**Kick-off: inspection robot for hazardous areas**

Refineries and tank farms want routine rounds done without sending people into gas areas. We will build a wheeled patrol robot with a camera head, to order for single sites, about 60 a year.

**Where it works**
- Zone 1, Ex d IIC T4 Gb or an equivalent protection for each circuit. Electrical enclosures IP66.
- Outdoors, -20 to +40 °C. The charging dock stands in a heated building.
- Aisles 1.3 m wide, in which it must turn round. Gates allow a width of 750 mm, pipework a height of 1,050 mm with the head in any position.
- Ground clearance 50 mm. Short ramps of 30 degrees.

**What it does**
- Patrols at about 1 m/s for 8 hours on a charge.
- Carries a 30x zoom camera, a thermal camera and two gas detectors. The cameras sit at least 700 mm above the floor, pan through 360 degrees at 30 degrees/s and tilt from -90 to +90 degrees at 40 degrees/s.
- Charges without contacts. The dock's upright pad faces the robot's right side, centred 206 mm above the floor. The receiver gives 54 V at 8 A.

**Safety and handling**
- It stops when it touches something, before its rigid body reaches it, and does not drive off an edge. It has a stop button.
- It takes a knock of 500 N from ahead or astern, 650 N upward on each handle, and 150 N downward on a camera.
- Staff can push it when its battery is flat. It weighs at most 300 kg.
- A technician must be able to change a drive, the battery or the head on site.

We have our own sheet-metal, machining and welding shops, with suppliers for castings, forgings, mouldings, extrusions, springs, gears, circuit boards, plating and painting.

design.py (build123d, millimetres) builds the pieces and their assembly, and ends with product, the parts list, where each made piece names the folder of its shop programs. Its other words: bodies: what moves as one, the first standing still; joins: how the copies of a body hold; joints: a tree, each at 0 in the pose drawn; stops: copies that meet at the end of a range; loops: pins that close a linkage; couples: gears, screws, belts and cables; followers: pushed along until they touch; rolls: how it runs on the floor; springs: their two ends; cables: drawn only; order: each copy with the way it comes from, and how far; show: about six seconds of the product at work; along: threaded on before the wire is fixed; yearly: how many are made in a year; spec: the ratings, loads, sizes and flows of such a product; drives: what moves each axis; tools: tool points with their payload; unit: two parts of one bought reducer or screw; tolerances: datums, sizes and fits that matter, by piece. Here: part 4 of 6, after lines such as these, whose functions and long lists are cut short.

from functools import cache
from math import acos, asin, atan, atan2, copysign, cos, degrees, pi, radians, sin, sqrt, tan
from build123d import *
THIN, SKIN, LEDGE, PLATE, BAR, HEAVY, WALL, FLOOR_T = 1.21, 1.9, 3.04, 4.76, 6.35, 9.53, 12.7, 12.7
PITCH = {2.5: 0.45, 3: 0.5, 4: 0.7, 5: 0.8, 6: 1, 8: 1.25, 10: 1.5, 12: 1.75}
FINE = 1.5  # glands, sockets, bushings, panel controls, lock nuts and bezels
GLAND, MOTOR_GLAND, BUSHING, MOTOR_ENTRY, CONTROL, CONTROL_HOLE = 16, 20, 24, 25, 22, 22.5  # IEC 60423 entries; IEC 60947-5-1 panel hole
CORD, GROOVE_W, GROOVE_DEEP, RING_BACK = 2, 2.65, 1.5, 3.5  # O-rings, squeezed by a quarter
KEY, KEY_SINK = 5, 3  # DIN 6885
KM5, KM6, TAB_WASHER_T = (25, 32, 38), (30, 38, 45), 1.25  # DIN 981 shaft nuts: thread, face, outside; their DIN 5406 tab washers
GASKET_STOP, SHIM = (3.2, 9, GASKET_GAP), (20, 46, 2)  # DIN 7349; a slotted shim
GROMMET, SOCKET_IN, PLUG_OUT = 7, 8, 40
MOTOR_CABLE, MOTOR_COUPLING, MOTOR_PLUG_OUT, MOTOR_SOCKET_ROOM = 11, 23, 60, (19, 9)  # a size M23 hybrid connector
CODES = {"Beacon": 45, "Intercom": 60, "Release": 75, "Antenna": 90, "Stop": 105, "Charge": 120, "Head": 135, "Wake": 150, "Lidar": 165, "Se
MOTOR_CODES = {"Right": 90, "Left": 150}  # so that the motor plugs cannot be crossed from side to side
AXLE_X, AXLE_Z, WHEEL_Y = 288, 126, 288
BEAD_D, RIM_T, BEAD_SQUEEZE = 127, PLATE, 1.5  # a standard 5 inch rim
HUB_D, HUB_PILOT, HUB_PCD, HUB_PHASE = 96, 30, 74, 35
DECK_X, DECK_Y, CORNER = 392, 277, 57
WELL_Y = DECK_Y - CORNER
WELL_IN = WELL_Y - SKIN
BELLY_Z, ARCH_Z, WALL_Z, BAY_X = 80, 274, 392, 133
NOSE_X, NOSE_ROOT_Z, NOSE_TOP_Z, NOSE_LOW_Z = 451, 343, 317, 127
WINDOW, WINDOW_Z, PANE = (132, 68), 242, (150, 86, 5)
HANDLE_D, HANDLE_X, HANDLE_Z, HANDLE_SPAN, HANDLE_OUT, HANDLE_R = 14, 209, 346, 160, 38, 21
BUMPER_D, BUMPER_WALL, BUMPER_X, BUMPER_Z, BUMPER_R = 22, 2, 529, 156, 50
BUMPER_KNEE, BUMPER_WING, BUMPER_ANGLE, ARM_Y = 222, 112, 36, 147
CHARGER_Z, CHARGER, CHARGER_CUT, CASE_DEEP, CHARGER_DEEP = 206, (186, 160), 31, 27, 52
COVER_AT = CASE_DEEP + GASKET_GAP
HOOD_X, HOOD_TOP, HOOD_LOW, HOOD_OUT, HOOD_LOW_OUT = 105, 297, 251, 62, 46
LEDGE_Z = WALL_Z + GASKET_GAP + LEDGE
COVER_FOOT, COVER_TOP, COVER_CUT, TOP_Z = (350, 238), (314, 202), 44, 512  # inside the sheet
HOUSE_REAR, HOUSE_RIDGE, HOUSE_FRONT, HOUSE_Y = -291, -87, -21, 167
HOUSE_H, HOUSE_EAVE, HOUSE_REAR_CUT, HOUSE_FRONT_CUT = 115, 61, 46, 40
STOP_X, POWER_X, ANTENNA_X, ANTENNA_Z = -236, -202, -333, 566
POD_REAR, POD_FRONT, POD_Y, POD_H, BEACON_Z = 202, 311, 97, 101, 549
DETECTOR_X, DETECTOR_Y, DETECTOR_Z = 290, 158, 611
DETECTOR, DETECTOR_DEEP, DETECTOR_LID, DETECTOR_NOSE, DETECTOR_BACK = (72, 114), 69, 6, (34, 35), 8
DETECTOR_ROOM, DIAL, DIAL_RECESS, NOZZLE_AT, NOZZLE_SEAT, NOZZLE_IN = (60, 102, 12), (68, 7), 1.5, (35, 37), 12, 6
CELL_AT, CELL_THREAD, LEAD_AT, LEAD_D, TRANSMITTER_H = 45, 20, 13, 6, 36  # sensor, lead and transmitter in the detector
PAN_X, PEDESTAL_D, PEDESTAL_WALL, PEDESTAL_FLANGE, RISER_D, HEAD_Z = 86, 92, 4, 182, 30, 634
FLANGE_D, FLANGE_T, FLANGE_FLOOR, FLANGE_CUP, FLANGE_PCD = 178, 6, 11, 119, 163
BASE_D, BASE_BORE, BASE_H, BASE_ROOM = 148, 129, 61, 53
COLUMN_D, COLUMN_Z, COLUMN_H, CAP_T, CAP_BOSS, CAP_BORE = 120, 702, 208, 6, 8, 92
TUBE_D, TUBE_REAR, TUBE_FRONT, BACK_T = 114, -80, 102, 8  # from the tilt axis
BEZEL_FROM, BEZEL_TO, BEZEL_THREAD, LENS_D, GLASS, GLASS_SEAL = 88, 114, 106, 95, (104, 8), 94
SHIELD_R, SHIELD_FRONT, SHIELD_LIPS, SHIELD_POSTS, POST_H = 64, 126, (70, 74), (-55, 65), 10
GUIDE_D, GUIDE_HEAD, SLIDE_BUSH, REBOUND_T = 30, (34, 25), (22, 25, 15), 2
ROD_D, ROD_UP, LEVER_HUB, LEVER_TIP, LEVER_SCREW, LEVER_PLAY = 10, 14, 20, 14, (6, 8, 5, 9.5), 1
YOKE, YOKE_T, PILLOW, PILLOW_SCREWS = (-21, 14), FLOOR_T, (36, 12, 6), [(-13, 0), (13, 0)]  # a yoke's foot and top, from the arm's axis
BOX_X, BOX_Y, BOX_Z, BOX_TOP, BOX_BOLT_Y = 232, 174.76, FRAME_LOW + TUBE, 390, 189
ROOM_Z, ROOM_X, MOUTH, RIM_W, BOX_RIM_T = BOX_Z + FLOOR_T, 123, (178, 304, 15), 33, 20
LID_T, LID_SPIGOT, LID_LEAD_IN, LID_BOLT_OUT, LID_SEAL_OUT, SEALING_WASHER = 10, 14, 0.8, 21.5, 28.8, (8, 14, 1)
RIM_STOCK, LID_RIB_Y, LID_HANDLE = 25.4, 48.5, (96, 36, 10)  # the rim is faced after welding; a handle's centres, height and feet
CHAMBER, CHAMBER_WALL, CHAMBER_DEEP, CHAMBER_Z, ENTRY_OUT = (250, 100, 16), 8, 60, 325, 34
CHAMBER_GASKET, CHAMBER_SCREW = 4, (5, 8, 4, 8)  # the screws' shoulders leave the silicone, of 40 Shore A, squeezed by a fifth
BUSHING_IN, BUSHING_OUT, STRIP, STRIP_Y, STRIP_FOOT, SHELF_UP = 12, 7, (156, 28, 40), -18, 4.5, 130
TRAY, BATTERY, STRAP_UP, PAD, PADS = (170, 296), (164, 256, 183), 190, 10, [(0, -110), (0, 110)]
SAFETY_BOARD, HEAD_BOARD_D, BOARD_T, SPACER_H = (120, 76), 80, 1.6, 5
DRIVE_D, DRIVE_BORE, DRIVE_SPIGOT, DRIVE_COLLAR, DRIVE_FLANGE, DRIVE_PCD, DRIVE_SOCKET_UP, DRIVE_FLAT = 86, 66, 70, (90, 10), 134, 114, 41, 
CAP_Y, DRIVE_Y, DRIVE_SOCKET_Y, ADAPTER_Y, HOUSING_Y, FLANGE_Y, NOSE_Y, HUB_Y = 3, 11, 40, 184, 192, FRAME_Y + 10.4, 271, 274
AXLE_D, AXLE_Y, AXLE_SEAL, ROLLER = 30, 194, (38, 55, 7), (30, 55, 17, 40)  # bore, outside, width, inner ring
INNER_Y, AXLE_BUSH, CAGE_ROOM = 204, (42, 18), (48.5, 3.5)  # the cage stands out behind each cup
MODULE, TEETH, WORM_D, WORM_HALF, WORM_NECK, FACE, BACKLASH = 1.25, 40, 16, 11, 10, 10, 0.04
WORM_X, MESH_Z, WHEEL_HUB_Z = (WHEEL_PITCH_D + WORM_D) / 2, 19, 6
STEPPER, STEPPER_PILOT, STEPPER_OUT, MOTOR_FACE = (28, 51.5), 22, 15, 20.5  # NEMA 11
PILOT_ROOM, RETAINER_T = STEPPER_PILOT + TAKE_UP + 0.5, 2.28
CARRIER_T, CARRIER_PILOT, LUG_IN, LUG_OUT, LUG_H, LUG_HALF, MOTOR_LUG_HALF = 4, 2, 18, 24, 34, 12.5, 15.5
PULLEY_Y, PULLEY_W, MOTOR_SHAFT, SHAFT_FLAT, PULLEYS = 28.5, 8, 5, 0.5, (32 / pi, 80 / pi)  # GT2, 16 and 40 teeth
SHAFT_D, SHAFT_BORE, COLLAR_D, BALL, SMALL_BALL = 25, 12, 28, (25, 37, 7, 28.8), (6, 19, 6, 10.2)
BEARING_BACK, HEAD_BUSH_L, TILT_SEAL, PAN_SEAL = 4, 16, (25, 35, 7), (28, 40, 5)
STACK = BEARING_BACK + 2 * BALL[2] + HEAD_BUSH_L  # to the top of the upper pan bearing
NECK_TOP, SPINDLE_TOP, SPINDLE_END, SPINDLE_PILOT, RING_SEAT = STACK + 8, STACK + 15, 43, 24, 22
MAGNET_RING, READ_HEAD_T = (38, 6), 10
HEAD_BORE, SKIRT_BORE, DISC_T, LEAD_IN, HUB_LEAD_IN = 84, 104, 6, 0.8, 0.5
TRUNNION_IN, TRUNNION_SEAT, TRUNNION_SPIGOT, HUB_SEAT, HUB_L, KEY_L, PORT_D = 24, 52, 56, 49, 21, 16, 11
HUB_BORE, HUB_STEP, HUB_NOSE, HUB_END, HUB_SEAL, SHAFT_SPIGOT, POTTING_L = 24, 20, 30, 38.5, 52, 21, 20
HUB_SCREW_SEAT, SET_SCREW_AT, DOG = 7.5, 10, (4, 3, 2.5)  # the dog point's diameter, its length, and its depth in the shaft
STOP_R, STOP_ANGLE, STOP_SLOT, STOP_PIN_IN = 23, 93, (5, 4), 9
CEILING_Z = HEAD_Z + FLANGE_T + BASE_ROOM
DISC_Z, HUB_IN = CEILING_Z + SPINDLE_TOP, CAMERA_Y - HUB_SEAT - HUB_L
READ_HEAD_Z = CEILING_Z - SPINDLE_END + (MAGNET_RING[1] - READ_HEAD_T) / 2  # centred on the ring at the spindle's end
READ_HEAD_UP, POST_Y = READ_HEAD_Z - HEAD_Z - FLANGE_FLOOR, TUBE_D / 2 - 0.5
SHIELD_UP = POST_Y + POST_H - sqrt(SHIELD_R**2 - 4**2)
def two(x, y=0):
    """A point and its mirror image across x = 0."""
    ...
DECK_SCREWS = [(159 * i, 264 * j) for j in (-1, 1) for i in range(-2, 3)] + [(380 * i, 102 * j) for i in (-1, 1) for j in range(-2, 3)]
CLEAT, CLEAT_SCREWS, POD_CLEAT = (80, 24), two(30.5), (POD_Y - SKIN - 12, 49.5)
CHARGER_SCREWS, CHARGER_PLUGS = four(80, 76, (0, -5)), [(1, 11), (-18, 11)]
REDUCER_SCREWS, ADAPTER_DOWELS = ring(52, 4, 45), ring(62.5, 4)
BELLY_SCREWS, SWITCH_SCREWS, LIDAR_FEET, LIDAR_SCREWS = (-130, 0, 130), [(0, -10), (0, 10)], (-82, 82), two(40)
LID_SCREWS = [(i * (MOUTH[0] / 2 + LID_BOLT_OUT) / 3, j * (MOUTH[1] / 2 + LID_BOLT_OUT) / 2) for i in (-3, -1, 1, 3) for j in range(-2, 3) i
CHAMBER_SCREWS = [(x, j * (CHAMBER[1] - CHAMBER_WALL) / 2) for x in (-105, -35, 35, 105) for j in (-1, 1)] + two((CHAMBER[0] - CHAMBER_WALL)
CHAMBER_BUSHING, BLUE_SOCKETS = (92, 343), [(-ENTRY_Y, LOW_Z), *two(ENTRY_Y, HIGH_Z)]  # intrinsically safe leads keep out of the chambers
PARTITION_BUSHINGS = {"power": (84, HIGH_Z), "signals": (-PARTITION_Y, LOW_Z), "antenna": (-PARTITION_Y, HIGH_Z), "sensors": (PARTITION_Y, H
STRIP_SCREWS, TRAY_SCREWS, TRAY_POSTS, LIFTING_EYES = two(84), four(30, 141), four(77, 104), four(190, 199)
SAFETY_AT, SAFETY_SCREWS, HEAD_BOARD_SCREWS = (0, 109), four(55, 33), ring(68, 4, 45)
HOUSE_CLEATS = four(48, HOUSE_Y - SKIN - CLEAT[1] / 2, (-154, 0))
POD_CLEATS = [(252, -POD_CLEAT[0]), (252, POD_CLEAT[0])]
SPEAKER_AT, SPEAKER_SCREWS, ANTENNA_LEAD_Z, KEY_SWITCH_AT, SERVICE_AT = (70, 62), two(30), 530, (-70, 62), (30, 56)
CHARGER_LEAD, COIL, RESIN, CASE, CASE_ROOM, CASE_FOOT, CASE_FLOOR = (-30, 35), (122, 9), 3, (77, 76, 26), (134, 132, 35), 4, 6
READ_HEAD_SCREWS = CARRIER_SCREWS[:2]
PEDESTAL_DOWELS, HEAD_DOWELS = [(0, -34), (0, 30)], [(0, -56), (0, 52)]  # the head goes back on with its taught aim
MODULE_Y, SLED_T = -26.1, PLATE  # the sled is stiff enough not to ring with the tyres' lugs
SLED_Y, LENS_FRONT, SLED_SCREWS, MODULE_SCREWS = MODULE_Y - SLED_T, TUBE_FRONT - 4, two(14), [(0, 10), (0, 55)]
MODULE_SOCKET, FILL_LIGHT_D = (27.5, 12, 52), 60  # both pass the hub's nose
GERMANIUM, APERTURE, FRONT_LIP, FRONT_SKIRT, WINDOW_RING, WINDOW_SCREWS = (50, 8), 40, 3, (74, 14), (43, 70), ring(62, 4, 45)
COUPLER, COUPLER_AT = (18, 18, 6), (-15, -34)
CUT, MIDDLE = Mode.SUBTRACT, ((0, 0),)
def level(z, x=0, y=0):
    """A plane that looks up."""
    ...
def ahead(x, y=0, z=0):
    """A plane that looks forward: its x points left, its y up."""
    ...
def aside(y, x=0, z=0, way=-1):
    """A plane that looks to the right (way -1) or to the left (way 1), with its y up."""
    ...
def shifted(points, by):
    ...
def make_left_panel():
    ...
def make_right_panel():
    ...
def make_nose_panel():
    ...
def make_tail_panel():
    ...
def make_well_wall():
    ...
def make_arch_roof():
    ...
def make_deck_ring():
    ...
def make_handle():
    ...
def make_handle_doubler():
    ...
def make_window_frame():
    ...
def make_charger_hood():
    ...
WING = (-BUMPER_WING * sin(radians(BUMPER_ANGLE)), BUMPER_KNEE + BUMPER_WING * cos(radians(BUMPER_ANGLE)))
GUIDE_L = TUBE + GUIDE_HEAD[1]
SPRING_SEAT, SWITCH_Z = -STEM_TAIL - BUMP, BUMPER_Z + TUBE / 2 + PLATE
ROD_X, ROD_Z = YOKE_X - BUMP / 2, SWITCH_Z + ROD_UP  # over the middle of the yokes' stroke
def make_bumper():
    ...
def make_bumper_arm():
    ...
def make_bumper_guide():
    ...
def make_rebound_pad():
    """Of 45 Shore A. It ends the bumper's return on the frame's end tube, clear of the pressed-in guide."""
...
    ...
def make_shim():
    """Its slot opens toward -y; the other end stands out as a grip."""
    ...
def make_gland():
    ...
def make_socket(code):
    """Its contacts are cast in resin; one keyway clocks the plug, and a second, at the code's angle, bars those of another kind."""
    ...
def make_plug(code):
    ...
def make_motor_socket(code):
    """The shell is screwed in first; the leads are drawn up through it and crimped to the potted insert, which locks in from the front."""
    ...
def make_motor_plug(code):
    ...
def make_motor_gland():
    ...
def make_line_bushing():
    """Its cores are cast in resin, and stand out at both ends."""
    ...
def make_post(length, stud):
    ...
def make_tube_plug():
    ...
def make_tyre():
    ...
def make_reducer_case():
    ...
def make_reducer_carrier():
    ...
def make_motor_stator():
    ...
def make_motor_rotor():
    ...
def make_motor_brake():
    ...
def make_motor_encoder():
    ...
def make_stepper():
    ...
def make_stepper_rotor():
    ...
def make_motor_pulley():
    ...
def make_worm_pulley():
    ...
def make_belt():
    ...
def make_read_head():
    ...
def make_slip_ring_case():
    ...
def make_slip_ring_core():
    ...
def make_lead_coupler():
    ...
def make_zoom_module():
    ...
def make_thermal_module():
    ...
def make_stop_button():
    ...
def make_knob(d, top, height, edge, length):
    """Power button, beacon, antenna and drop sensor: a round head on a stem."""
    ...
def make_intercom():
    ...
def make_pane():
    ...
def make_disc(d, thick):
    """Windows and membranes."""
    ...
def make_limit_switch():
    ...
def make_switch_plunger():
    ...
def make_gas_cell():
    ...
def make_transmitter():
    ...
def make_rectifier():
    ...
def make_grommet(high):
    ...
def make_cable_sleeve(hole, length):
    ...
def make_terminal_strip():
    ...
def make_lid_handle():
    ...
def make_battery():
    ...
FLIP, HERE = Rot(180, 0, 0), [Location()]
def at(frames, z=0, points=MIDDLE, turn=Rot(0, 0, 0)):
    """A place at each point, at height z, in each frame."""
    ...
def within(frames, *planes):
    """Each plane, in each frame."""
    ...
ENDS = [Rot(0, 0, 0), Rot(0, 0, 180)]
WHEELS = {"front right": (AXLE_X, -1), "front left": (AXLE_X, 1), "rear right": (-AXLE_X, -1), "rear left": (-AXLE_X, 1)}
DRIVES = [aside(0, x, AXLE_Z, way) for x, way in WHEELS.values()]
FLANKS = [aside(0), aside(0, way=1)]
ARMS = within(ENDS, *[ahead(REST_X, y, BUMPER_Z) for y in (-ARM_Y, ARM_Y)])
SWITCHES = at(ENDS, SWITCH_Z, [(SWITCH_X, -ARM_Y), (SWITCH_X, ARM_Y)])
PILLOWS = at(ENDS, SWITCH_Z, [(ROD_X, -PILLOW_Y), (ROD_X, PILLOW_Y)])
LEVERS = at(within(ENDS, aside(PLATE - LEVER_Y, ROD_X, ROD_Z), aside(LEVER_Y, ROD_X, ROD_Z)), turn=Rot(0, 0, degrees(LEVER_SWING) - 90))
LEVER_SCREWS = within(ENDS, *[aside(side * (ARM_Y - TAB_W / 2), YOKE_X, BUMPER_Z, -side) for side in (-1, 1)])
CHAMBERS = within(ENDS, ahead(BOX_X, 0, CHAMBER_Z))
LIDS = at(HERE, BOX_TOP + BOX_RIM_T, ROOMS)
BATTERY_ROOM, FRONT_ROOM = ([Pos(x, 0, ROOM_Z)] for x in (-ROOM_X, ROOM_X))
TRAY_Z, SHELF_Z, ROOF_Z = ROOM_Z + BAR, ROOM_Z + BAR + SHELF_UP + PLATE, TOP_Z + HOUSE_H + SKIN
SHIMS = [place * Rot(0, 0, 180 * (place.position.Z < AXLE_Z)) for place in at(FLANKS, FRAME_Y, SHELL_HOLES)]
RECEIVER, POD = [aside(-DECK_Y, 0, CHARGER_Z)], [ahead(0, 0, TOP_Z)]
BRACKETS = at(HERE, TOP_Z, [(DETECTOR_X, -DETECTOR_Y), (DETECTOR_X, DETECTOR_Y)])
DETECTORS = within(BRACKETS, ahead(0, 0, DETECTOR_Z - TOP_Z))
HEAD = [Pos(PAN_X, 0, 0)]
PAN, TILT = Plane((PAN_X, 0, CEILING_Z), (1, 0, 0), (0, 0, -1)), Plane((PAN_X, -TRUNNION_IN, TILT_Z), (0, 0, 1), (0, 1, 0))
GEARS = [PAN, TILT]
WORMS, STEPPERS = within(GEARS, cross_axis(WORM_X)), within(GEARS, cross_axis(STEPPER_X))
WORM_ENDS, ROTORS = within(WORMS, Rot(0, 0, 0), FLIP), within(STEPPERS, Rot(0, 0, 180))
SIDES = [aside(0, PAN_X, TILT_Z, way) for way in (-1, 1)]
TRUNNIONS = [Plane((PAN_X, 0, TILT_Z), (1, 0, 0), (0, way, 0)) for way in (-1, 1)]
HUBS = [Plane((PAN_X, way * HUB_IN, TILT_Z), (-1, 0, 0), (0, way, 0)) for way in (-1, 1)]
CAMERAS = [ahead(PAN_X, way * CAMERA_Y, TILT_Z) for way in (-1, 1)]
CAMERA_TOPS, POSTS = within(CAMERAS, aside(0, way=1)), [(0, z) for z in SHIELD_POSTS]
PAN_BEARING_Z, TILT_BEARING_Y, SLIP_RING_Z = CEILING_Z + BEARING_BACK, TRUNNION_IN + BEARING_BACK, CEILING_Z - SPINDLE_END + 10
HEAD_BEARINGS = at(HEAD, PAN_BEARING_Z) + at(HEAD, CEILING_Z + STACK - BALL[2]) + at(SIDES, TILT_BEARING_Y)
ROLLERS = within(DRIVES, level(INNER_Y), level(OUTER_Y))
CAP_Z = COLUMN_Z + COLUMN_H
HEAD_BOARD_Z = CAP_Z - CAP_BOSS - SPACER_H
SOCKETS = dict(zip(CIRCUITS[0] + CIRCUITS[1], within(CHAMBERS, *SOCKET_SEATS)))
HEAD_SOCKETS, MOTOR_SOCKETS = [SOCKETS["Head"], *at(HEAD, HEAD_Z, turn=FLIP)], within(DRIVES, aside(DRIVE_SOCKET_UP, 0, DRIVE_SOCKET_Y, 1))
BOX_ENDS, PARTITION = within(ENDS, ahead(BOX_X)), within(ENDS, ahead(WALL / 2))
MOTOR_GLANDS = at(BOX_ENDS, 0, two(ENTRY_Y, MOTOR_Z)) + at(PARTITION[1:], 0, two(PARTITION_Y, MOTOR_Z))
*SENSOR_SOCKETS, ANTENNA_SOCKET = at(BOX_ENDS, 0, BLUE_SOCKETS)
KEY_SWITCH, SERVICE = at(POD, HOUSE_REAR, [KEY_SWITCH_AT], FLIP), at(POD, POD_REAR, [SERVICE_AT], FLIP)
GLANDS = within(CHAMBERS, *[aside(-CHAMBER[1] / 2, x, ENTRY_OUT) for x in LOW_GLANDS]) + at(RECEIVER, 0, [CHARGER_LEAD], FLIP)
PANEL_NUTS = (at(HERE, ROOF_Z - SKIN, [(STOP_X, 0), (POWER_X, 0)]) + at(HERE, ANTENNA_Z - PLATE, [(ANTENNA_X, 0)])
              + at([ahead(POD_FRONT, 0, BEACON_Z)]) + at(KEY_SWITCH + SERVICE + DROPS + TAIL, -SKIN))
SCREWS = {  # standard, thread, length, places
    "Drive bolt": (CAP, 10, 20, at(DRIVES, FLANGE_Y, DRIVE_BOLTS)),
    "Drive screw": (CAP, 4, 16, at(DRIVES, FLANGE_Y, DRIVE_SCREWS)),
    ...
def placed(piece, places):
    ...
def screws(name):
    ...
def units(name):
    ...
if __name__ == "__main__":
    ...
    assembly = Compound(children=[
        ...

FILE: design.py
        *placed(make_adapter(), at(DRIVES, ADAPTER_Y)),  # Adapter
        *placed(make_dowel(14), at(DRIVES, HOUSING_Y - 7, ADAPTER_DOWELS) + at(HEAD, TOP_Z - SKIN - BAR, PEDESTAL_DOWELS)),  # Dowel
        *placed(make_axle(), at(DRIVES, AXLE_Y)),  # Axle
        *placed(make_axle_bush(), at(DRIVES, INNER_Y + ROLLER[2] + CAGE_ROOM[1])),  # Axle bush
        *placed(make_inner_ring(*ROLLER), ROLLERS),  # Wheel bearing cone
        *placed(make_outer_ring(*ROLLER), ROLLERS),  # Wheel bearing cup
        *placed(make_ring(*AXLE_SEAL), at(DRIVES, NOSE_Y - AXLE_SEAL[2])),  # Axle seal
        *placed(make_tab_washer(*KM6), at(DRIVES, INNER_Y, turn=Rot(0, 180, 0))),  # Axle tab washer
        *placed(make_lock_nut(*KM6), at(DRIVES, INNER_Y - TAB_WASHER_T, turn=FLIP)),  # Axle nut
        *placed(make_o_ring(DRIVE_SPIGOT), at(DRIVES, DRIVE_RING_Y)),  # Housing O ring
        *placed(make_o_ring(DRIVE_BORE), at(DRIVES, CAP_RING_Y)),  # Drive cap O ring
        *placed(make_reducer_case(), at(DRIVES, ADAPTER_Y)),  # Reducer case
        *placed(make_reducer_carrier(), at(DRIVES, ADAPTER_Y)),  # Reducer carrier
        *placed(make_motor_stator(), at(DRIVES, ADAPTER_Y)),  # Motor stator
        *placed(make_motor_rotor(), at(DRIVES, ADAPTER_Y)),  # Motor rotor
        *placed(make_motor_brake(), at(DRIVES, ADAPTER_Y)),  # Motor brake
        *placed(make_motor_encoder(), at(DRIVES, ADAPTER_Y)),  # Motor encoder
        *placed(make_motor_socket(MOTOR_CODES["Right"]), MOTOR_SOCKETS[::2]),  # Right motor socket
        *placed(make_motor_socket(MOTOR_CODES["Left"]), MOTOR_SOCKETS[1::2]),  # Left motor socket
        *placed(make_motor_plug(MOTOR_CODES["Right"]), MOTOR_SOCKETS[::2]),  # Right motor plug
        *placed(make_motor_plug(MOTOR_CODES["Left"]), MOTOR_SOCKETS[1::2]),  # Left motor plug
        *placed(make_rim_half(), within(at(DRIVES, WHEEL_Y, turn=Rot(0, 0, HUB_PHASE)), FLIP, Rot(0, 0, 0))),  # Rim half
        *placed(make_wheel_plate(), at(DRIVES, WHEEL_Y + RIM_T)),  # Wheel plate
        *placed(make_tyre(), at([aside(way * WHEEL_Y, x, AXLE_Z) for x, way in WHEELS.values()])),  # Tyre

        Pos(0, 0, BOX_Z) * make_box_floor(),  # Box floor-1
        *placed(make_box_side(), at(FLANKS, BOX_Y - WALL, [(0, ROOM_Z)])),  # Box side
        *placed(make_box_end(), within(ENDS, ahead(BOX_X - WALL, 0, ROOM_Z))),  # Box end
        ahead(-WALL / 2, 0, ROOM_Z).location * make_box_partition(),  # Box partition-1
        Pos(0, 0, BOX_TOP) * make_box_rim(),  # Box rim-1
        *placed(make_box_lid(), LIDS),  # Box lid
        *placed(make_lid_handle(), at(LIDS, LID_T, [(0, -LID_RIB_Y), (0, LID_RIB_Y)])),  # Lid handle
        *placed(make_lid_seal(LID_SEAL), at(LIDS, -GROOVE_DEEP / 2)),  # Lid O ring
        *placed(make_ring(*SEALING_WASHER), at(LIDS, LID_T, LID_SCREWS)),  # Sealing washer
        *placed(make_chamber(), CHAMBERS),  # Chamber
        *placed(make_chamber_gasket(), at(CHAMBERS, CHAMBER_DEEP)),  # Chamber gasket

        *placed(make_chamber_lid(), at(CHAMBERS, CHAMBER_DEEP + CHAMBER_SCREW[1] - PLATE)),  # Chamber lid
        *placed(make_shoulder_screw(*CHAMBER_SCREW), at(CHAMBERS, CHAMBER_DEEP, CHAMBER_SCREWS)),  # Chamber screw
        *placed(make_terminal_strip(), at(CHAMBERS, 0, [(STRIP_Y, 0)])),  # Terminal strip
        *placed(make_line_bushing(), at(BOX_ENDS, 0, [CHAMBER_BUSHING]) + at(PARTITION[:1], 0, PARTITION_BUSHINGS.values())),  # Line bushing
        *placed(make_motor_gland(), MOTOR_GLANDS),  # Motor gland
        *placed(make_socket(CODES["Sensor"]), SENSOR_SOCKETS),  # Sensor socket
        *placed(make_plug(CODES["Sensor"]), SENSOR_SOCKETS),  # Sensor plug
        ANTENNA_SOCKET * make_socket(CODES["Antenna"]),  # Antenna socket-1
        ANTENNA_SOCKET * make_plug(CODES["Antenna"]),  # Antenna plug-1
        *placed(make_gland(), GLANDS),  # Gland
        *placed(make_socket(CODES["Head"]), HEAD_SOCKETS),  # Socket
        *placed(make_plug(CODES["Head"]), HEAD_SOCKETS),  # Plug
        SOCKETS["Beacon"] * make_socket(CODES["Beacon"]),  # Beacon socket-1
        SOCKETS["Beacon"] * make_plug(CODES["Beacon"]),  # Beacon plug-1
        SOCKETS["Release"] * make_socket(CODES["Release"]),  # Release socket-1
        SOCKETS["Release"] * make_plug(CODES["Release"]),  # Release plug-1
        SOCKETS["Lidar"] * make_socket(CODES["Lidar"]),  # Lidar socket-1
        SOCKETS["Lidar"] * make_plug(CODES["Lidar"]),  # Lidar plug-1
        SOCKETS["Intercom"] * make_socket(CODES["Intercom"]),  # Intercom socket-1
        SOCKETS["Intercom"] * make_plug(CODES["Intercom"]),  # Intercom plug-1
        SOCKETS["Stop"] * make_socket(CODES["Stop"]),  # Stop socket-1
        SOCKETS["Stop"] * make_plug(CODES["Stop"]),  # Stop plug-1
        SOCKETS["Wake"] * make_socket(CODES["Wake"]),  # Wake socket-1
        SOCKETS["Wake"] * make_plug(CODES["Wake"]),  # Wake plug-1
        SOCKETS["Charge"] * make_socket(CODES["Charge"]),  # Charge socket-1
        SOCKETS["Charge"] * make_plug(CODES["Charge"]),  # Charge plug-1
        *placed(make_battery_tray(), BATTERY_ROOM),  # Battery tray
        *placed(make_battery(), at(BATTERY_ROOM, SKIN)),  # Battery
        *placed(make_battery_pad(), at(BATTERY_ROOM, SKIN + STRAP_UP - PAD, PADS)),  # Battery pad
        *placed(make_post(STRAP_UP, 7), at(BATTERY_ROOM, SKIN, TRAY_SCREWS)),  # Battery post
        *placed(make_battery_strap(), at(BATTERY_ROOM, SKIN + STRAP_UP)),  # Battery strap
        *placed(make_tray(), FRONT_ROOM),  # Tray
        *placed(make_ring(5.3, 10, 1), at(FRONT_ROOM, BAR, TRAY_SCREWS)),  # Tray washer
        *placed(make_post(SHELF_UP, 6), at(FRONT_ROOM, BAR, TRAY_POSTS)),  # Shelf post
        *placed(make_shelf(), at(FRONT_ROOM, BAR + SHELF_UP)),  # Shelf
        *units("Servo driver"),  # Servo driver
        *units("Main fuse"),  # Main fuse
        *units("Charge fuse"),  # Charge fuse
        *units("Minus block"),  # Minus block
        *units("Contactor"),  # Contactor
        *units("Converter"),  # Converter
        *units("Computer"),  # Computer
        *units("Motion controller"),  # Motion controller
        *units("Radio"),  # Radio
        *units("Barrier"),  # Barrier
        *units("Safety controller"),  # Safety controller
        *placed(make_safety_board(), at([Pos(ROOM_X, 0)], SHELF_Z + SPACER_H, [SAFETY_AT])),  # Safety board
        *placed(make_ring(3.2, 6, SPACER_H), at([Pos(ROOM_X, 0)], SHELF_Z, shifted(SAFETY_SCREWS, SAFETY_AT)) + at(HEAD, HEAD_BOARD_Z, HEAD_BOARD_SCREWS)),  # Board spacer

        Pos(0, -DECK_Y, ARCH_Z) * make_right_panel(),  # Right panel-1
        Pos(0, DECK_Y, ARCH_Z) * ENDS[1] * make_left_panel(),  # Left panel-1
        Pos(NOSE_X, 0, NOSE_LOW_Z) * make_nose_panel(),  # Nose panel-1
        Pos(-NOSE_X, 0, NOSE_LOW_Z) * ENDS[1] * make_tail_panel(),  # Tail panel-1
        *placed(make_well_wall(), within(ENDS, aside(-WELL_IN, AXLE_X, AXLE_Z), aside(WELL_Y, AXLE_X, AXLE_Z))),  # Well wall
        *placed(make_arch_roof(), within(ENDS, Pos(BAY_X, -WELL_IN, ARCH_Z + SKIN) * FLIP, Pos(BAY_X, WELL_IN, ARCH_Z))),  # Arch roof
        *placed(make_shim(), SHIMS),  # Shell shim
        Pos(0, 0, WALL_Z - LEDGE) * make_deck_ring(),  # Deck ring-1
        *placed(make_handle(), at(ENDS[::-1], HANDLE_Z, two(-HANDLE_X, DECK_Y))),  # Handle
        *placed(make_handle_doubler(), at(FLANKS, DECK_Y - SKIN - PLATE, two(HANDLE_X, HANDLE_Z))),  # Handle doubler
        ahead(NOSE_X - SKIN - PLATE, 0, WINDOW_Z).location * make_window_frame(),  # Window frame-1
        ahead(NOSE_X - SKIN - PANE[2], 0, WINDOW_Z).location * make_pane(),  # Front pane-1
        Pos(0, -DECK_Y, HOOD_TOP) * make_charger_hood(),  # Charger hood-1
        *placed(make_charger_case(), at(RECEIVER)),  # Charger case
        *placed(make_charger_gasket(), at(RECEIVER, CASE_DEEP)),  # Charger gasket
        *placed(make_charger_cover(), at(RECEIVER, COVER_AT)),  # Charger cover
        *placed(make_ring(40, *COIL), at(RECEIVER, COVER_AT)),  # Charging coil
        *placed(make_rectifier(), at(RECEIVER, CASE_FLOOR)),  # Rectifier
        *placed(make_clinch_nut(), at(RECEIVER, -SKIN, CHARGER_SCREWS, FLIP)),  # Charger nut

        *placed(make_bumper(), at(ENDS, BUMPER_Z, [(BUMPER_X, 0)])),  # Bumper
        *placed(make_bumper_arm(), ARMS),  # Bumper arm
        *placed(make_bumper_guide(), at(ARMS, REBOUND_T)),  # Bumper guide
        *placed(make_rebound_pad(), ARMS),  # Rebound pad
        *placed(make_ring(*SLIDE_BUSH), within(at(ARMS, REBOUND_T), level(0), level(GUIDE_L - SLIDE_BUSH[2]))),  # Slide bush
        *placed(make_spring_pin(), at(ARMS, SPRING_SEAT)),  # Guide pin
        *placed(make_bumper_spring(), at(ARMS, SPRING_SEAT)),  # Bumper spring
        *placed(make_arm_yoke(), at(ARMS, -YOKE_T)),  # Arm yoke
        *placed(make_torsion_rod(), within(ENDS, aside(0, ROD_X, ROD_Z))),  # Torsion rod
        *placed(make_rod_lever(), LEVERS),  # Rod lever
        *placed(make_shoulder_screw(*LEVER_SCREW), LEVER_SCREWS),  # Lever screw
        *placed(make_pillow_block(), PILLOWS),  # Pillow block
        *placed(make_tube_plug(), within(ENDS, *[Plane((BUMPER_X + WING[0], s * WING[1], BUMPER_Z), z_dir=(WING[0], s * (WING[1] - BUMPER_KNEE), 0)) for s in (-1, 1)])),  # Tube plug
        *placed(make_limit_switch(), SWITCHES),  # Limit switch
        *placed(make_switch_plunger(), SWITCHES),  # Switch plunger

        Pos(0, 0, WALL_Z) * make_cover_gasket(),  # Cover gasket-1
        *placed(make_ring(*GASKET_STOP), at(HERE, WALL_Z, DECK_SCREWS)),  # Gasket washer
        Pos(0, 0, LEDGE_Z - LEDGE) * make_cover_flange(),  # Cover flange-1
        Pos(0, 0, TOP_Z - SKIN) * make_cover(),  # Cover-1
        Pos(HOUSE_RIDGE, 0, TOP_Z) * make_housing_wall(),  # Housing wall-1
        Pos(HOUSE_FRONT, 0, TOP_Z) * make_housing_front(),  # Housing front-1
        Pos(HOUSE_RIDGE, 0, TOP_Z + HOUSE_H) * make_housing_roof(),  # Housing roof-1
        Pos(ANTENNA_X, 0, ANTENNA_Z) * make_antenna_bracket(),  # Antenna bracket-1
        *placed(make_beacon_hood(), at(POD, POD_REAR)),  # Beacon hood
        *placed(make_beacon_back(), at(POD, POD_REAR)),  # Beacon back
        *placed(make_beacon_plate(), at(POD, POD_FRONT)),  # Beacon plate
        *placed(make_cleat(), at(HERE, TOP_Z, HOUSE_CLEATS + POD_CLEATS) + at(POD, POD_FRONT - PLATE, two(*POD_CLEAT), Rot(0, 0, 90))),  # Cleat
        Pos(STOP_X, 0, ROOF_Z) * make_stop_button(),  # Stop button-1
        Pos(POWER_X, 0, ROOF_Z) * make_knob(30, 30, 11, 2, 45),  # Power button-1
        Pos(ANTENNA_X, 0, ANTENNA_Z) * make_knob(38, 34, 49, 5, 18),  # Antenna-1
        ahead(POD_FRONT + LEDGE, 0, BEACON_Z).location * make_knob(64, 56, 31, 4, 30),  # Beacon-1
        *placed(make_intercom(), at(POD, HOUSE_REAR + SKIN, [SPEAKER_AT])),  # Intercom
        *placed(make_knob(30, 28, 12, 2, 45), KEY_SWITCH),  # Key switch
        *placed(make_knob(30, 30, 16, 2, 30), SERVICE),  # Service socket
        *placed(make_panel_nut(), PANEL_NUTS),  # Panel nut
        *placed(make_grommet(2), at([ahead(HOUSE_REAR, 0, ANTENNA_LEAD_Z)], turn=FLIP)),  # Antenna grommet

        *placed(make_detector_bracket(), BRACKETS),  # Detector bracket
        *placed(make_detector_case(), DETECTORS),  # Detector case
        *placed(make_detector_lid(), at(DETECTORS, DETECTOR_DEEP)),  # Detector lid
        *placed(make_nozzle(), at(within(DETECTORS, ahead(0)), -DETECTOR[0] / 2, [NOZZLE_AT], FLIP)),  # Nozzle
        *placed(make_disc(NOZZLE_SEAT - 1, 0.3), at(within(DETECTORS, ahead(0)), NOZZLE_IN - DETECTOR[0] / 2, [NOZZLE_AT])),  # Vent membrane
        *placed(make_lid_seal(DETECTOR_SEAL), at(DETECTORS, DETECTOR_DEEP - GROOVE_DEEP / 2)),  # Detector O ring
        *placed(make_ring(4, LEAD_D + 0.4, 8), within(DETECTORS, aside(NOSE_END, z=LEAD_AT, way=1))),  # Lead seal
        *placed(make_gas_cell(), within(DETECTORS, aside(NOSE_END, z=CELL_AT, way=1))),  # Gas sensor
        *placed(make_transmitter(), at(DETECTORS, DETECTOR_DEEP - TRANSMITTER_H)),  # Transmitter
        *placed(make_grommet(DETECTOR_Z + NOSE_END - TOP_Z), at(BRACKETS, 0, [(LEAD_AT, 0)])),  # Detector grommet
        *placed(make_bracket_doubler(), at(BRACKETS, -SKIN - PLATE)),  # Bracket doubler

        *placed(make_pedestal_tube(), at(HEAD, TOP_Z)),  # Pedestal tube
        *placed(make_pedestal_foot(), at(HEAD, TOP_Z)),  # Pedestal foot
        *placed(make_pedestal_flange(), at(HEAD, HEAD_Z - BAR)),  # Pedestal flange
        *placed(make_dowel(10), at(HEAD, HEAD_Z - BAR, HEAD_DOWELS)),  # Head dowel
        *placed(make_cable_sleeve(RISER_D, 16), at(HEAD, TOP_Z + BAR)),  # Riser sleeve
        *placed(make_cable_sleeve(PORT_D, 7), at(within([TILT], ahead(0, z=CABLE_PORT)), -COLLAR_D / 2, turn=FLIP)),  # Port sleeve
        *placed(make_head_flange(), at(HEAD, HEAD_Z)),  # Head flange
        *placed(make_head_base(), at(HEAD, HEAD_Z + FLANGE_T)),  # Head base
        *placed(make_o_ring(BASE_BORE), at(HEAD, HEAD_Z + FLANGE_T + RING_BACK)),  # Base O ring
        *placed(make_column(), at(HEAD, COLUMN_Z)),  # Column
        *placed(make_column_floor(), at(HEAD, DISC_Z)),  # Column floor
        *placed(make_column_cap(), at(HEAD, CAP_Z)),  # Column cap
        *placed(make_o_ring(HEAD_BORE), at(HEAD, DISC_Z + DISC_T + RING_BACK) + at(CAMERAS, TUBE_REAR + RING_BACK)),  # Head O ring
        *placed(make_o_ring(CAP_BORE), at(HEAD, CAP_Z - RING_BACK)),  # Cap O ring
        *placed(make_head_board(), at(HEAD, HEAD_BOARD_Z, turn=FLIP)),  # Head board
        *placed(make_pan_spindle(), at([PAN])),  # Pan spindle
        *placed(make_o_ring(SPINDLE_PILOT), at(HEAD, DISC_Z + RING_BACK)),  # Spindle O ring
        *placed(make_tilt_shaft(), at([TILT])),  # Tilt shaft
        *placed(make_o_ring(SHAFT_SPIGOT), at(SIDES, SHAFT_RING_Y)),  # Shaft O ring
        *placed(make_ring(3, SHAFT_BORE - 0.04, POTTING_L), at(HUBS, HUB_END - 6 - POTTING_L)),  # Shaft potting
        *placed(make_trunnion(), at(TRUNNIONS, TRUNNION_IN)),  # Trunnion
        *placed(make_dowel(14), at(TRUNNIONS, COLUMN_D / 2 - STOP_PIN_IN, [(STOP_R, 0)])),  # Stop pin
        *placed(make_o_ring(TRUNNION_SPIGOT), at(SIDES, TRUNNION_SEAT - RING_BACK)),  # Trunnion O ring
        *placed(make_inner_ring(*BALL), HEAD_BEARINGS),  # Head bearing inner
        *placed(make_outer_ring(*BALL), HEAD_BEARINGS),  # Head bearing outer
        *placed(make_head_bush(), at(SIDES, TILT_BEARING_Y + BALL[2])),  # Head bush
        *placed(make_pan_bush(), at(HEAD, PAN_BEARING_Z + BALL[2])),  # Pan bush
        *placed(make_bearing_spacer(), at(HEAD, PAN_BEARING_Z + BALL[2])),  # Bearing spacer
        *placed(make_snap_ring(), at(HEAD, CEILING_Z + STACK)),  # Pan snap ring
        *placed(make_ring(*PAN_SEAL), at(HEAD, CEILING_Z + NECK_TOP - PAN_SEAL[2])),  # Pan seal
        *placed(make_ring(*TILT_SEAL), at(SIDES, TILT_BEARING_Y + BALL[2] + HEAD_BUSH_L)),  # Tilt seal
        *placed(make_tab_washer(*KM5), at([PAN], MESH_Z + FACE / 2)),  # Spindle tab washer
        *placed(make_lock_nut(*KM5), at([PAN], MESH_Z + FACE / 2 + TAB_WASHER_T)),  # Spindle nut
        *placed(make_ring(RING_SEAT + 0.04, *MAGNET_RING), at([PAN], SPINDLE_THREAD[1])),  # Pan encoder ring
        *placed(make_ring(COLLAR_D + 0.04, *MAGNET_RING), at([TILT], 2 * TRUNNION_IN - (READ_HEAD_T + MAGNET_RING[1]) / 2)),  # Tilt encoder ring
        *placed(make_read_head(), at(HEAD, READ_HEAD_Z) + at(SIDES[:1], -TRUNNION_IN)),  # Read head
        *placed(make_ring(3.2, 6, READ_HEAD_UP), at(HEAD, HEAD_Z + FLANGE_FLOOR, READ_HEAD_SCREWS)),  # Read head spacer
        *placed(make_lead_coupler(), at(HEAD, HEAD_Z + FLANGE_FLOOR, [COUPLER_AT])),  # Lead coupler
        *placed(make_slip_ring_case(), at(HEAD, SLIP_RING_Z)),  # Slip ring case
        *placed(make_slip_ring_core(), at(HEAD, SLIP_RING_Z)),  # Slip ring core
        *placed(make_worm_carrier(), at(GEARS)),  # Worm carrier
        *placed(make_worm_wheel(), at(GEARS, MESH_Z, turn=Rot(0, 0, -90))),  # Worm wheel
        *placed(make_wheel_spacer(), at(GEARS, -BEARING_BACK)),  # Wheel spacer
        *placed(make_key(), within(GEARS, aside(KEY_SINK - SHAFT_D / 2, z=WHEEL_KEY)) + within([TILT], *[aside(KEY_SINK - HUB_BORE / 2, z=z) for z in HUB_KEYS])),  # Key
        *placed(make_worm(), WORMS),  # Worm
        *placed(make_inner_ring(*SMALL_BALL), at(WORM_ENDS, LUG_IN)),  # Worm bearing inner
        *placed(make_outer_ring(*SMALL_BALL), at(WORM_ENDS, LUG_IN)),  # Worm bearing outer
        *placed(make_retainer(), within(WORMS, level(LUG_OUT), level(-LUG_OUT - RETAINER_T))),  # Retainer
        *placed(make_stepper(), at(STEPPERS, MOTOR_FACE)),  # Stepper
        *placed(make_stepper_rotor(), at(ROTORS, MOTOR_FACE)),  # Stepper rotor
        *placed(make_motor_pulley(), at(ROTORS, PULLEY_Y)),  # Motor pulley
        *placed(make_worm_pulley(), at(WORMS, PULLEY_Y)),  # Worm pulley
        *placed(make_belt(), at(within(GEARS, cross_axis(0)), PULLEY_Y + 1)),  # Belt

        *placed(make_camera_hub(), at(HUBS)),  # Camera hub
        *placed(make_face_seal(HUB_SEAL), at(HUBS, HUB_L + GROOVE_DEEP / 2)),  # Hub O ring
        *placed(make_right_camera_tube(), at(CAMERAS[:1])),  # Right camera tube
        *placed(make_left_camera_tube(), at(CAMERAS[1:])),  # Left camera tube
        *placed(make_bezel(), at(CAMERAS, BEZEL_FROM)),  # Bezel
        *placed(make_disc(*GLASS), at(CAMERAS[:1], TUBE_FRONT)),  # Glass window
        *placed(make_thermal_front(), at(CAMERAS[1:], TUBE_FRONT)),  # Thermal front
        *placed(make_disc(*GERMANIUM), at(CAMERAS[1:], TUBE_FRONT + GERMANIUM_Z)),  # Germanium window
        *placed(make_window_gasket(), at(CAMERAS[1:], TUBE_FRONT + FRONT_BACK)),  # Window gasket
        *placed(make_window_ring(), at(CAMERAS[1:], TUBE_FRONT + FRONT_BACK - LEDGE)),  # Window ring
        *placed(make_face_seal(GLASS_SEAL), at(CAMERAS, TUBE_FRONT - GROOVE_DEEP / 2)),  # Window O ring
        *placed(make_ring(62, HEAD_BORE - 2, 1), at(CAMERAS[:1], TUBE_FRONT - 1)),  # Window demister
        *placed(make_camera_back(), at(CAMERAS, TUBE_REAR)),  # Camera back
        *placed(make_camera_sled(), at(CAMERAS)),  # Camera sled
        *placed(make_zoom_module(), at(CAMERAS[:1])),  # Zoom camera
        *placed(make_ring(44.1, FILL_LIGHT_D, 5), at(CAMERAS[:1], TUBE_FRONT - 12)),  # Fill light
        *placed(make_ring(36, 44, TUBE_FRONT - LENS_FRONT), at(CAMERAS[:1], LENS_FRONT)),  # Lens ring
        *placed(make_thermal_module(), at(CAMERAS[1:])),  # Thermal camera
        *placed(make_right_shield(), at(CAMERAS[:1], 0, [(0, SHIELD_UP)])),  # Right shield
        *placed(make_left_shield(), at(CAMERAS[1:], 0, [(0, SHIELD_UP)])),  # Left shield
        *placed(make_ring(4.3, 8, POST_H), at(CAMERA_TOPS, POST_Y, POSTS)),  # Shield spacer

        *screws("Drive bolt"),  # Drive bolt
        *screws("Drive screw"),  # Drive screw
        *screws("Drive cap screw"),  # Drive cap screw
        *screws("Reducer screw"),  # Reducer screw
        *screws("Wheel screw"),  # Wheel screw
        *screws("Box bolt"),  # Box bolt
        *screws("Lid screw"),  # Lid screw
        *screws("Lid handle screw"),  # Lid handle screw
        *screws("Strip screw"),  # Strip screw
        *screws("Strap screw"),  # Strap screw
        *screws("Tray screw"),  # Tray screw
        *screws("Shelf screw"),  # Shelf screw
        *screws("Unit screw"),  # Unit screw
        *screws("Board screw"),  # Board screw
        *screws("Bridge screw"),  # Bridge screw
        *screws("Shell screw"),  # Shell screw
        *screws("Belly screw"),  # Belly screw
        *screws("Earthing screw"),  # Earthing screw
        *screws("Switch screw"),  # Switch screw
        *screws("Pillow screw"),  # Pillow screw
        *screws("Yoke screw"),  # Yoke screw
        *screws("Lidar screw"),  # Lidar screw
        *screws("Lidar foot screw"),  # Lidar foot screw
        *screws("Charger screw"),  # Charger screw
        *screws("Charger cover screw"),  # Charger cover screw
        *screws("Charger plug screw"),  # Charger plug screw
        *screws("Deck screw"),  # Deck screw
        *screws("Cleat screw"),  # Cleat screw
        *screws("Beacon plate screw"),  # Beacon plate screw
        *screws("Intercom screw"),  # Intercom screw
        *screws("Bracket screw"),  # Bracket screw
        *screws("Detector screw"),  # Detector screw
        *screws("Detector lid screw"),  # Detector lid screw
        *screws("Transmitter screw"),  # Transmitter screw
        *screws("Pedestal screw"),  # Pedestal screw
        *screws("Head screw"),  # Head screw
        *screws("Base screw"),  # Base screw
        *screws("Floor screw"),  # Floor screw
        *screws("Spindle screw"),  # Spindle screw
        *screws("Cap screw"),  # Cap screw
        *screws("Trunnion screw"),  # Trunnion screw
        *screws("Carrier screw"),  # Carrier screw
        *screws("Retainer screw"),  # Retainer screw
        *screws("Stepper screw"),  # Stepper screw
        *screws("Pulley screw"),  # Pulley screw
        *screws("Read head screw"),  # Read head screw
        *screws("Window screw"),  # Window screw
        *screws("Hub screw"),  # Hub screw
        *screws("Hub set screw"),  # Hub set screw
        *screws("Hub dog screw"),  # Hub dog screw
        *screws("Back screw"),  # Back screw
        *screws("Sled screw"),  # Sled screw
        *screws("Module screw"),  # Module screw
        *screws("Shield screw"),  # Shield screw
    ])


# What each piece is made of, or bought as
ORANGE, YELLOW, WHITE, BLACK, GREY = "#d9692b paint", "#efd52f paint", "#f2f2f2 paint", "#2b2b2b paint", "#6d7176 paint"
DC01, S235, S355, AL, SHEET_AL = "steel DC01", "mild steel S235", "structural steel S355", "aluminium 6061-T6", "aluminium 5052-H32"

MADE = {
    (DC01, ORANGE): ["Right panel", "Left panel", "Nose panel", "Tail panel", "Well wall", "Arch roof", "Deck ring", "Charger hood", "Cover flange", "Cover",
                     "Housing wall", "Housing front", "Housing roof", "Beacon hood", "Beacon back", "Beacon plate", "Belly plate"],
    (S235, ORANGE): ["Handle", "Handle doubler", "Window frame", "Cleat", "Antenna bracket", "Bracket doubler", "Pedestal tube", "Pedestal foot", "Pedestal flange"],
    (S235, BLACK): ["Frame plate", "Cross tube", "End tube", "Belly bar", "Switch tab", "Bridge", "Bumper", "Wheel plate"],
    (S355, BLACK): ["Bumper arm"],
    (S355, GREY): ["Box floor", "Box side", "Box end", "Box partition", "Box rim", "Box lid", "Chamber", "Chamber lid"],
    (SHEET_AL, BLACK): ["Rim half"],
    (DC01, "zinc steel"): ["Lidar bracket", "Battery tray"],
    (S355, "zinc steel"): ["Retainer", "Arm yoke", "Torsion rod", "Rod lever"],
    (S355, "nickel"): ["Bearing housing", "Drive tube", "Drive cap", "Adapter"],
    ("alloy steel 42CrMo4", "nickel"): ["Axle"],
    ("alloy steel 42CrMo4", "steel"): ["Worm"],
    ("stainless steel 303", "stainless steel"): ["Pan spindle", "Tilt shaft", "Wheel spacer", "Bearing spacer"],
    ("phosphor bronze", "bronze"): ["Axle bush", "Head bush", "Pan bush", "Worm wheel"],
    (AL, WHITE): ["Head flange", "Head base", "Column", "Column cap", "Trunnion", "Camera hub", "Right camera tube", "Left camera tube", "Bezel", "Camera back"],
    (AL, YELLOW): ["Detector case", "Detector lid", "Nozzle"],
    (AL, BLACK): ["Charger case"],
    (AL, "#1c1c1c paint"): ["Thermal front"],
    (AL, "aluminium"): ["Column floor", "Worm carrier", "Tray", "Shelf", "Battery strap", "Detector bracket", "Bumper guide"],
    (SHEET_AL, WHITE): ["Right shield", "Left shield"],
    (SHEET_AL, "aluminium"): ["Camera sled", "Window ring"],
    ("acetal (POM)", "#333333 plastic"): ["Charger cover"],
    ("rubber NBR", "black rubber"): ["Charger gasket", "Window gasket"],
    ("silicone", "black rubber"): ["Chamber gasket"],
    ("foam", "black rubber"): ["Cover gasket", "Battery pad"],
    ("stainless steel 304", "stainless steel"): ["Bumper spring"],
    ("FR4", "#1c6b3a plastic"): ["Safety board", "Head board"],
    ("rubber EPDM", "black rubber"): ["Rebound pad"],
}


def bought(name, finish, material, grams, threads=()):
    return {"bought": name, "finish": finish, "material": material, "grams": grams} | ({"threads": list(threads)} if threads else {})


def threads(d, z0, z1, points=MIDDLE, on=Plane.XY, male=False):
    return [{"male": male, "d": d, "pitch": PITCH.get(d, FINE), "from": tuple(on.from_local_coords((x, y, z0))), "to": tuple(on.from_local_coords((x, y, z1)))} for x, y in points]


def o_ring(bore):
    return {"bought": f"ORING {bore - 2 * GROOVE_DEEP:g}x{CORD}", "material": "rubber NBR"}


def face_seal(groove):
    return {"bought": f"ORING {groove - CORD}x{CORD}", "material": "rubber NBR"}


def shoulder_screw(d, length, m, thread):
    return bought(f"shoulder screw ISO 7379 {d} x {length}, M{m}", "stainless steel", "stainless steel", m, threads(m, 0, -thread, male=True))


def receptacle(kind):
    return bought(f"{kind}, potted Ex d receptacle M16 x 1.5, IP67", "nickel", "brass", 26, threads(GLAND, 0, -SOCKET_IN, male=True) + threads(GLAND, 4, 12, male=True))


def connector(circuit):
    """The names of a circuit's socket and plug."""
    return ("Socket", "Plug") if circuit == "Head" else (f"{circuit} socket", f"{circuit} plug")


def cable_part(kind):
    return bought(f"{kind}, cable part with coupling nut and cord grip, IP67", "nickel", "brass", 36, threads(GLAND, 4, 12))


GEARMOTOR = "brushless servo gearmotor 48 V 400 W 3000 rpm, planetary reducer 40:1 for 50 N m (100 peak) with splined shaft, spring brake 2 N m, encoder"
MOTOR_CONNECTOR = "Ex d hybrid motor connector M23, 4 poles of 30 A and 8 of 2 A, IP67"
STEPPER_MOTOR, SLIP_RING = "stepper motor NEMA 11 x 51.5, 24 V 1 A, 0.19 N m", "capsule slip ring 12.5 x 39, 24 ways 2 A"
LIMIT_SWITCH, TAPERED = "Ex d ball-plunger limit switch, two positive-opening NC contacts that open at 1 of 4 mm, 24 V 2 A", "tapered roller bearing 32006, 30 x 55 x 17"
STEM, CAMERA_FEET = threads(CONTROL, 0, -12, male=True), threads(3, 0, -6, MODULE_SCREWS, aside(MODULE_Y))
PIECES = {name: {"folder": name.lower().replace(" ", "_"), "material": material, "finish": finish} for (material, finish), names in MADE.items() for name in names}
PIECES["Bezel"]["threads"] = threads(BEZEL_THREAD, BEZEL_GAP, BEZEL_THREADED)
PIECES["Right camera tube"]["threads"] = PIECES["Left camera tube"]["threads"] = threads(BEZEL_THREAD, TUBE_FRONT, BEZEL_FROM + 4, male=True)
PIECES |= {name: {"bought": f"{standard} M{m}x{length}", "finish": "blackened steel" if name.startswith(("Wheel", "Charger")) else "stainless steel"}
           for name, (standard, m, length, _) in SCREWS.items()}
PIECES |= {
    "Tyre": bought("antistatic foam-filled chevron tyre 10 x 3.60-5", "#2f2f2f rubber", "rubber NR", 2300),
    "Reducer case": bought(GEARMOTOR, "steel", "steel", 620, threads(5, 0, -10, REDUCER_SCREWS)),
    "Reducer carrier": bought(GEARMOTOR, "steel", "steel", 370),
    "Motor stator": bought(GEARMOTOR, "black paint", "steel", 950),
    "Motor rotor": bought(GEARMOTOR, "steel", "steel", 380),
    "Motor brake": bought(GEARMOTOR, "zinc steel", "steel", 320),
    "Motor encoder": bought(GEARMOTOR, "black plastic", "PBT-GF30", 40),
    "Wheel bearing cone": bought(TAPERED, "steel", "steel", 70),
    "Wheel bearing cup": bought(TAPERED, "steel", "steel", 100),
    "Axle seal": bought("radial shaft lip seal 38 x 55 x 7", "black rubber", "rubber NBR", 16),
    "Pan seal": bought("radial shaft lip seal 28 x 40 x 5", "black rubber", "rubber NBR", 7),
    "Tilt seal": bought("radial shaft lip seal 25 x 35 x 7", "black rubber", "rubber NBR", 7),
    "Pan snap ring": bought("circlip without lugs SB 37 x 1.5, for a bore", "blackened steel", "spring steel", 3) | {"flexible": True},
    "Axle nut": bought("shaft nut KM6, M30 x 1.5", "steel", "steel", 43, threads(AXLE_D, 0, 7)),
    "Spindle nut": bought("shaft nut KM5, M25 x 1.5", "steel", "steel", 28, threads(SHAFT_D, 0, 7)),
    "Axle tab washer": bought("tab washer MB6, DIN 5406", "steel", "steel", 8), "Spindle tab washer": bought("tab washer MB5, DIN 5406", "steel", "steel", 6),
    "Housing O ring": o_ring(DRIVE_SPIGOT), "Drive cap O ring": o_ring(DRIVE_BORE), "Base O ring": o_ring(BASE_BORE),
    "Head O ring": o_ring(HEAD_BORE), "Trunnion O ring": o_ring(TRUNNION_SPIGOT), "Spindle O ring": o_ring(SPINDLE_PILOT), "Shaft O ring": o_ring(SHAFT_SPIGOT),
    "Window O ring": face_seal(GLASS_SEAL), "Hub O ring": face_seal(HUB_SEAL), "Cap O ring": o_ring(CAP_BORE),
    **dict.fromkeys(("Hub dog screw", "Yoke screw"),
                    bought("set screw with dog point ISO 4028 M6 x 16", "stainless steel", "stainless steel", 2.5, threads(6, 0, DOG[1] - 16, male=True))),
    "Shaft potting": bought("Ex d epoxy barrier compound, cast round the camera cable", "black plastic", "resin", 3),
    "Stop pin": {"bought": "ISO2338 4x14"}, "Head dowel": {"bought": "ISO2338 4x10"},
    "Detector O ring": bought("O-ring 100 x 2", "black rubber", "rubber NBR", 1.3),
    "Lid O ring": bought("O-ring 374 x 2", "black rubber", "rubber NBR", 5),
    "Sealing washer": bought("self-centring bonded seal washer M8, steel with an NBR lip, captive on its screw", "zinc steel", "steel", 0.7),
    "Dowel": {"bought": "ISO2338 4x14"}, "Gland": {"bought": "GLAND M16", "finish": "nickel"},
    "Charger nut": {"bought": "CLINCH M5"},
    "Pillow block": bought("plain pillow block with a dry-running liner, bore 10, for two M4", "aluminium", "aluminium", 11),
    "Slide bush": bought("PTFE-lined wrapped bush ISO 3547 22 x 25 x 15", "bronze", "bronze", 13),
    "Guide pin": bought("screw-in spring guide pin 9 x 38, M5", "stainless steel", "stainless steel", 19, threads(5, 0, -5, male=True)),
    "Shell shim": bought("slotted shim 20 x 46 x 2 for M6", "stainless steel", "stainless steel", 13),
    "Gasket washer": bought("thick washer DIN 7349 3.2 x 9 x 1", "stainless steel", "stainless steel", 0.4),
    **{name: part(f"Ex d circular connector, keyed at {CODES[circuit]} degrees, {12 if circuit == 'Charge' else 3} A a pole")
       for circuit in SOCKETS for name, part in zip(connector(circuit), (receptacle, cable_part))},
    "Chamber screw": shoulder_screw(*CHAMBER_SCREW), "Lever screw": shoulder_screw(*LEVER_SCREW),
    "Sensor socket": receptacle("blue keyed circular connector for Ex ia circuits, 4 poles"), "Sensor plug": cable_part("blue keyed circular connector for Ex ia circuits"),
    "Antenna socket": receptacle("50 ohm coaxial connector with Ex ia antenna isolator"), "Antenna plug": cable_part("50 ohm coaxial connector"),
    **{f"{side} motor socket": bought(f"{MOTOR_CONNECTOR}, keyed at {angle} degrees, receptacle M25 x 1.5", "nickel", "brass", 60,
                                      threads(MOTOR_ENTRY, 0, -SOCKET_IN, male=True) + threads(MOTOR_COUPLING, 7, 17, male=True))
       for side, angle in MOTOR_CODES.items()},
    **{f"{side} motor plug": bought(f"{MOTOR_CONNECTOR}, keyed at {angle} degrees, cable part with coupling nut and cord grip", "nickel", "brass", 110,
                                    threads(MOTOR_COUPLING, 7, 17)) for side, angle in MOTOR_CODES.items()},
    "Motor gland": bought("Ex d barrier cable gland M20 x 1.5 for a cable of 11", "nickel", "brass", 75, threads(MOTOR_GLAND, 0, -9, male=True)),
    "Lid handle": bought("bridge handle, 96 centres, for M5", "black paint", "aluminium", 70), "Tray washer": {"bought": "ISO7089 M5"},
    "Head bearing inner": {"bought": "BEARING 6805"}, "Head bearing outer": {"bought": "BEARING 6805"},
    "Worm bearing inner": {"bought": "BEARING 626"}, "Worm bearing outer": {"bought": "BEARING 626"},
    "Key": bought("parallel key DIN 6885 A 5 x 5 x 16", "steel", "steel", 3),
    "Panel nut": bought("lock nut M22 x 1.5", "nickel", "brass", 10, threads(CONTROL, 0, -5)),
    "Line bushing": bought("Ex d potted line bushing M24 x 1.5", "nickel", "brass", 70, threads(BUSHING, 0, -BUSHING_IN, male=True)),
    "Shelf post": bought("hexagon spacer M5 x 130, male and female", "zinc steel", "steel", 55, threads(5, 0, -6, male=True) + threads(5, SHELF_UP, SHELF_UP - 10)),
    "Battery post": bought("hexagon spacer M5 x 190, male and female", "zinc steel", "steel", 81, threads(5, 0, -7, male=True) + threads(5, STRAP_UP, STRAP_UP - 10)),
    "Board spacer": bought("round spacer 3.2 x 6 x 5", "brass", "brass", 1),
    "Read head spacer": bought("round spacer 3.2 x 6 x 3", "brass", "brass", 0.5),
    "Lead coupler": bought("keyed wire-to-wire connector, 2 x 7 poles of 3 A, self-adhesive", "white plastic", "PA6 V0", 3),
    "Shield spacer": bought("round spacer 4.3 x 8 x 10", "aluminium", "aluminium", 1),
    "Tube plug": bought("domed ribbed plug for tube 22 x 2", "#2b2b2b rubber", "rubber EPDM", 5),
    "Antenna grommet": bought("grommet 4 x 7", "black rubber", "rubber EPDM", 1),
    "Detector grommet": bought("sleeved grommet 4 x 7", "black rubber", "rubber EPDM", 1),
    "Lead seal": bought("cable sealing bush 4 x 6 x 8", "black rubber", "rubber NBR", 0.2),
    "Vent membrane": bought("self-adhesive vent membrane 11, ePTFE on PET, IP67", "white plastic", "PET", 0.05),
    "Lens ring": bought("self-adhesive foam ring 36 x 44, against glare", "black rubber", "foam", 0.4),
    "Riser sleeve": bought("flanged cable sleeve for a hole of 30", "black rubber", "rubber EPDM", 4),
    "Port sleeve": bought("flanged cable sleeve for a hole of 11", "black rubber", "rubber EPDM", 0.5),
    "Earthing strap": bought("antistatic trailing strap 25 x 3, with copper core and eyelet", "black rubber", "rubber NR", 16),
    "Terminal strip": bought("Ex e terminal strip, 30 miniature terminals 2.5 mm2 on a 15 rail, 21 A", "#b9bcbf plastic", "PA6", 190),
    "Battery": bought("LiFePO4 battery pack 48 V 40 Ah with BMS protection and thermistor, 120 A peak", "#2a5aa8 plastic", "ABS V0", 16500),
    "Servo driver": bought("servo driver 48 V, 12 A, 30 A peak, CAN, with safe torque off and safely limited speed, 24 V logic supply, brake output and brake release input", "black paint", "aluminium", 300),
    "Main fuse": bought("fuse holder with fuse 58 V 60 A", "black plastic", "PBT-GF30 V0", 60),
    "Charge fuse": bought("fuse holder with fuse 58 V 10 A and blocking diode", "black plastic", "PBT-GF30 V0", 60),
    "Minus block": bought("shrouded distribution block 100 A", "#2a5aa8 plastic", "PBT-GF30 V0", 70),
    "Barrier": bought("isolating barrier [Ex ia] IIC, five RS-485 spurs with supplies of 28 V 93 mA at most, 24 V 4 W", "#2a5aa8 plastic", "PA6 V0", 160),
    "Safety controller": bought("configurable safety controller PL d, 10 inputs, 2 test outputs, 2 safe outputs, 24 V 2 W", "#efd52f plastic", "PA6 V0", 150),
    "Contactor": bought("DC contactor 48 V 100 A with precharge and mirror contact, coil 24 V 4 W", "#d8d8d8 plastic", "PBT-GF30 V0", 280),
    "Converter": bought("fused DC/DC converter 48 V to 24 V 6 A and 12 V 8 A", "aluminium", "aluminium", 480),
    "Computer": bought("fanless industrial computer 12 V 25 W", "dark grey paint", "aluminium", 900),
    "Motion controller": bought("motion controller with IMU, CAN and RS-485, 24 V 3 W", "dark grey paint", "aluminium", 120),
    "Radio": bought("Wi-Fi and 4G router 12 V 5 W", "dark grey paint", "aluminium", 110),
    "Lidar": bought("Ex d solid-state 3D lidar with infrared obstacle sensor, 24 V 10 W", "#8a8c8f paint", "aluminium", 950, threads(4, 0, 10, [(x, y) for y, x in LIDAR_SCREWS])),
    "Front pane": bought("toughened grey filter glass 150 x 86 x 5", "#85878a plastic", "glass", 160),
    "Drop sensor": bought("Ex ia infrared distance sensor M22, RS-485, 24 V 0.15 W", "black plastic", "PBT-GF30", 30, STEM),
    "Rear sensor": bought("Ex ia ultrasonic distance sensor M22, beam 60 degrees wide, range 2 m, RS-485, 24 V 0.15 W", "black plastic", "PBT-GF30", 30, STEM),
    "Key switch": bought("Ex d key switch M22: off, on, and a sprung third position, 48 V 2 A", "black plastic", "PC", 70, STEM),
    "Service socket": bought("Ex d panel socket M22 with screw cap, two poles, 24 V 3 A", "nickel", "brass", 80, STEM),
    "Stop button": bought("Ex d emergency stop button M22, three NC contacts, 24 V 2 A", "#d0232a plastic", "PC", 60, STEM),
    "Power button": bought("Ex d push button M22, two NO contacts, 48 V 2 A", "#d0232a plastic", "PC", 45, STEM),
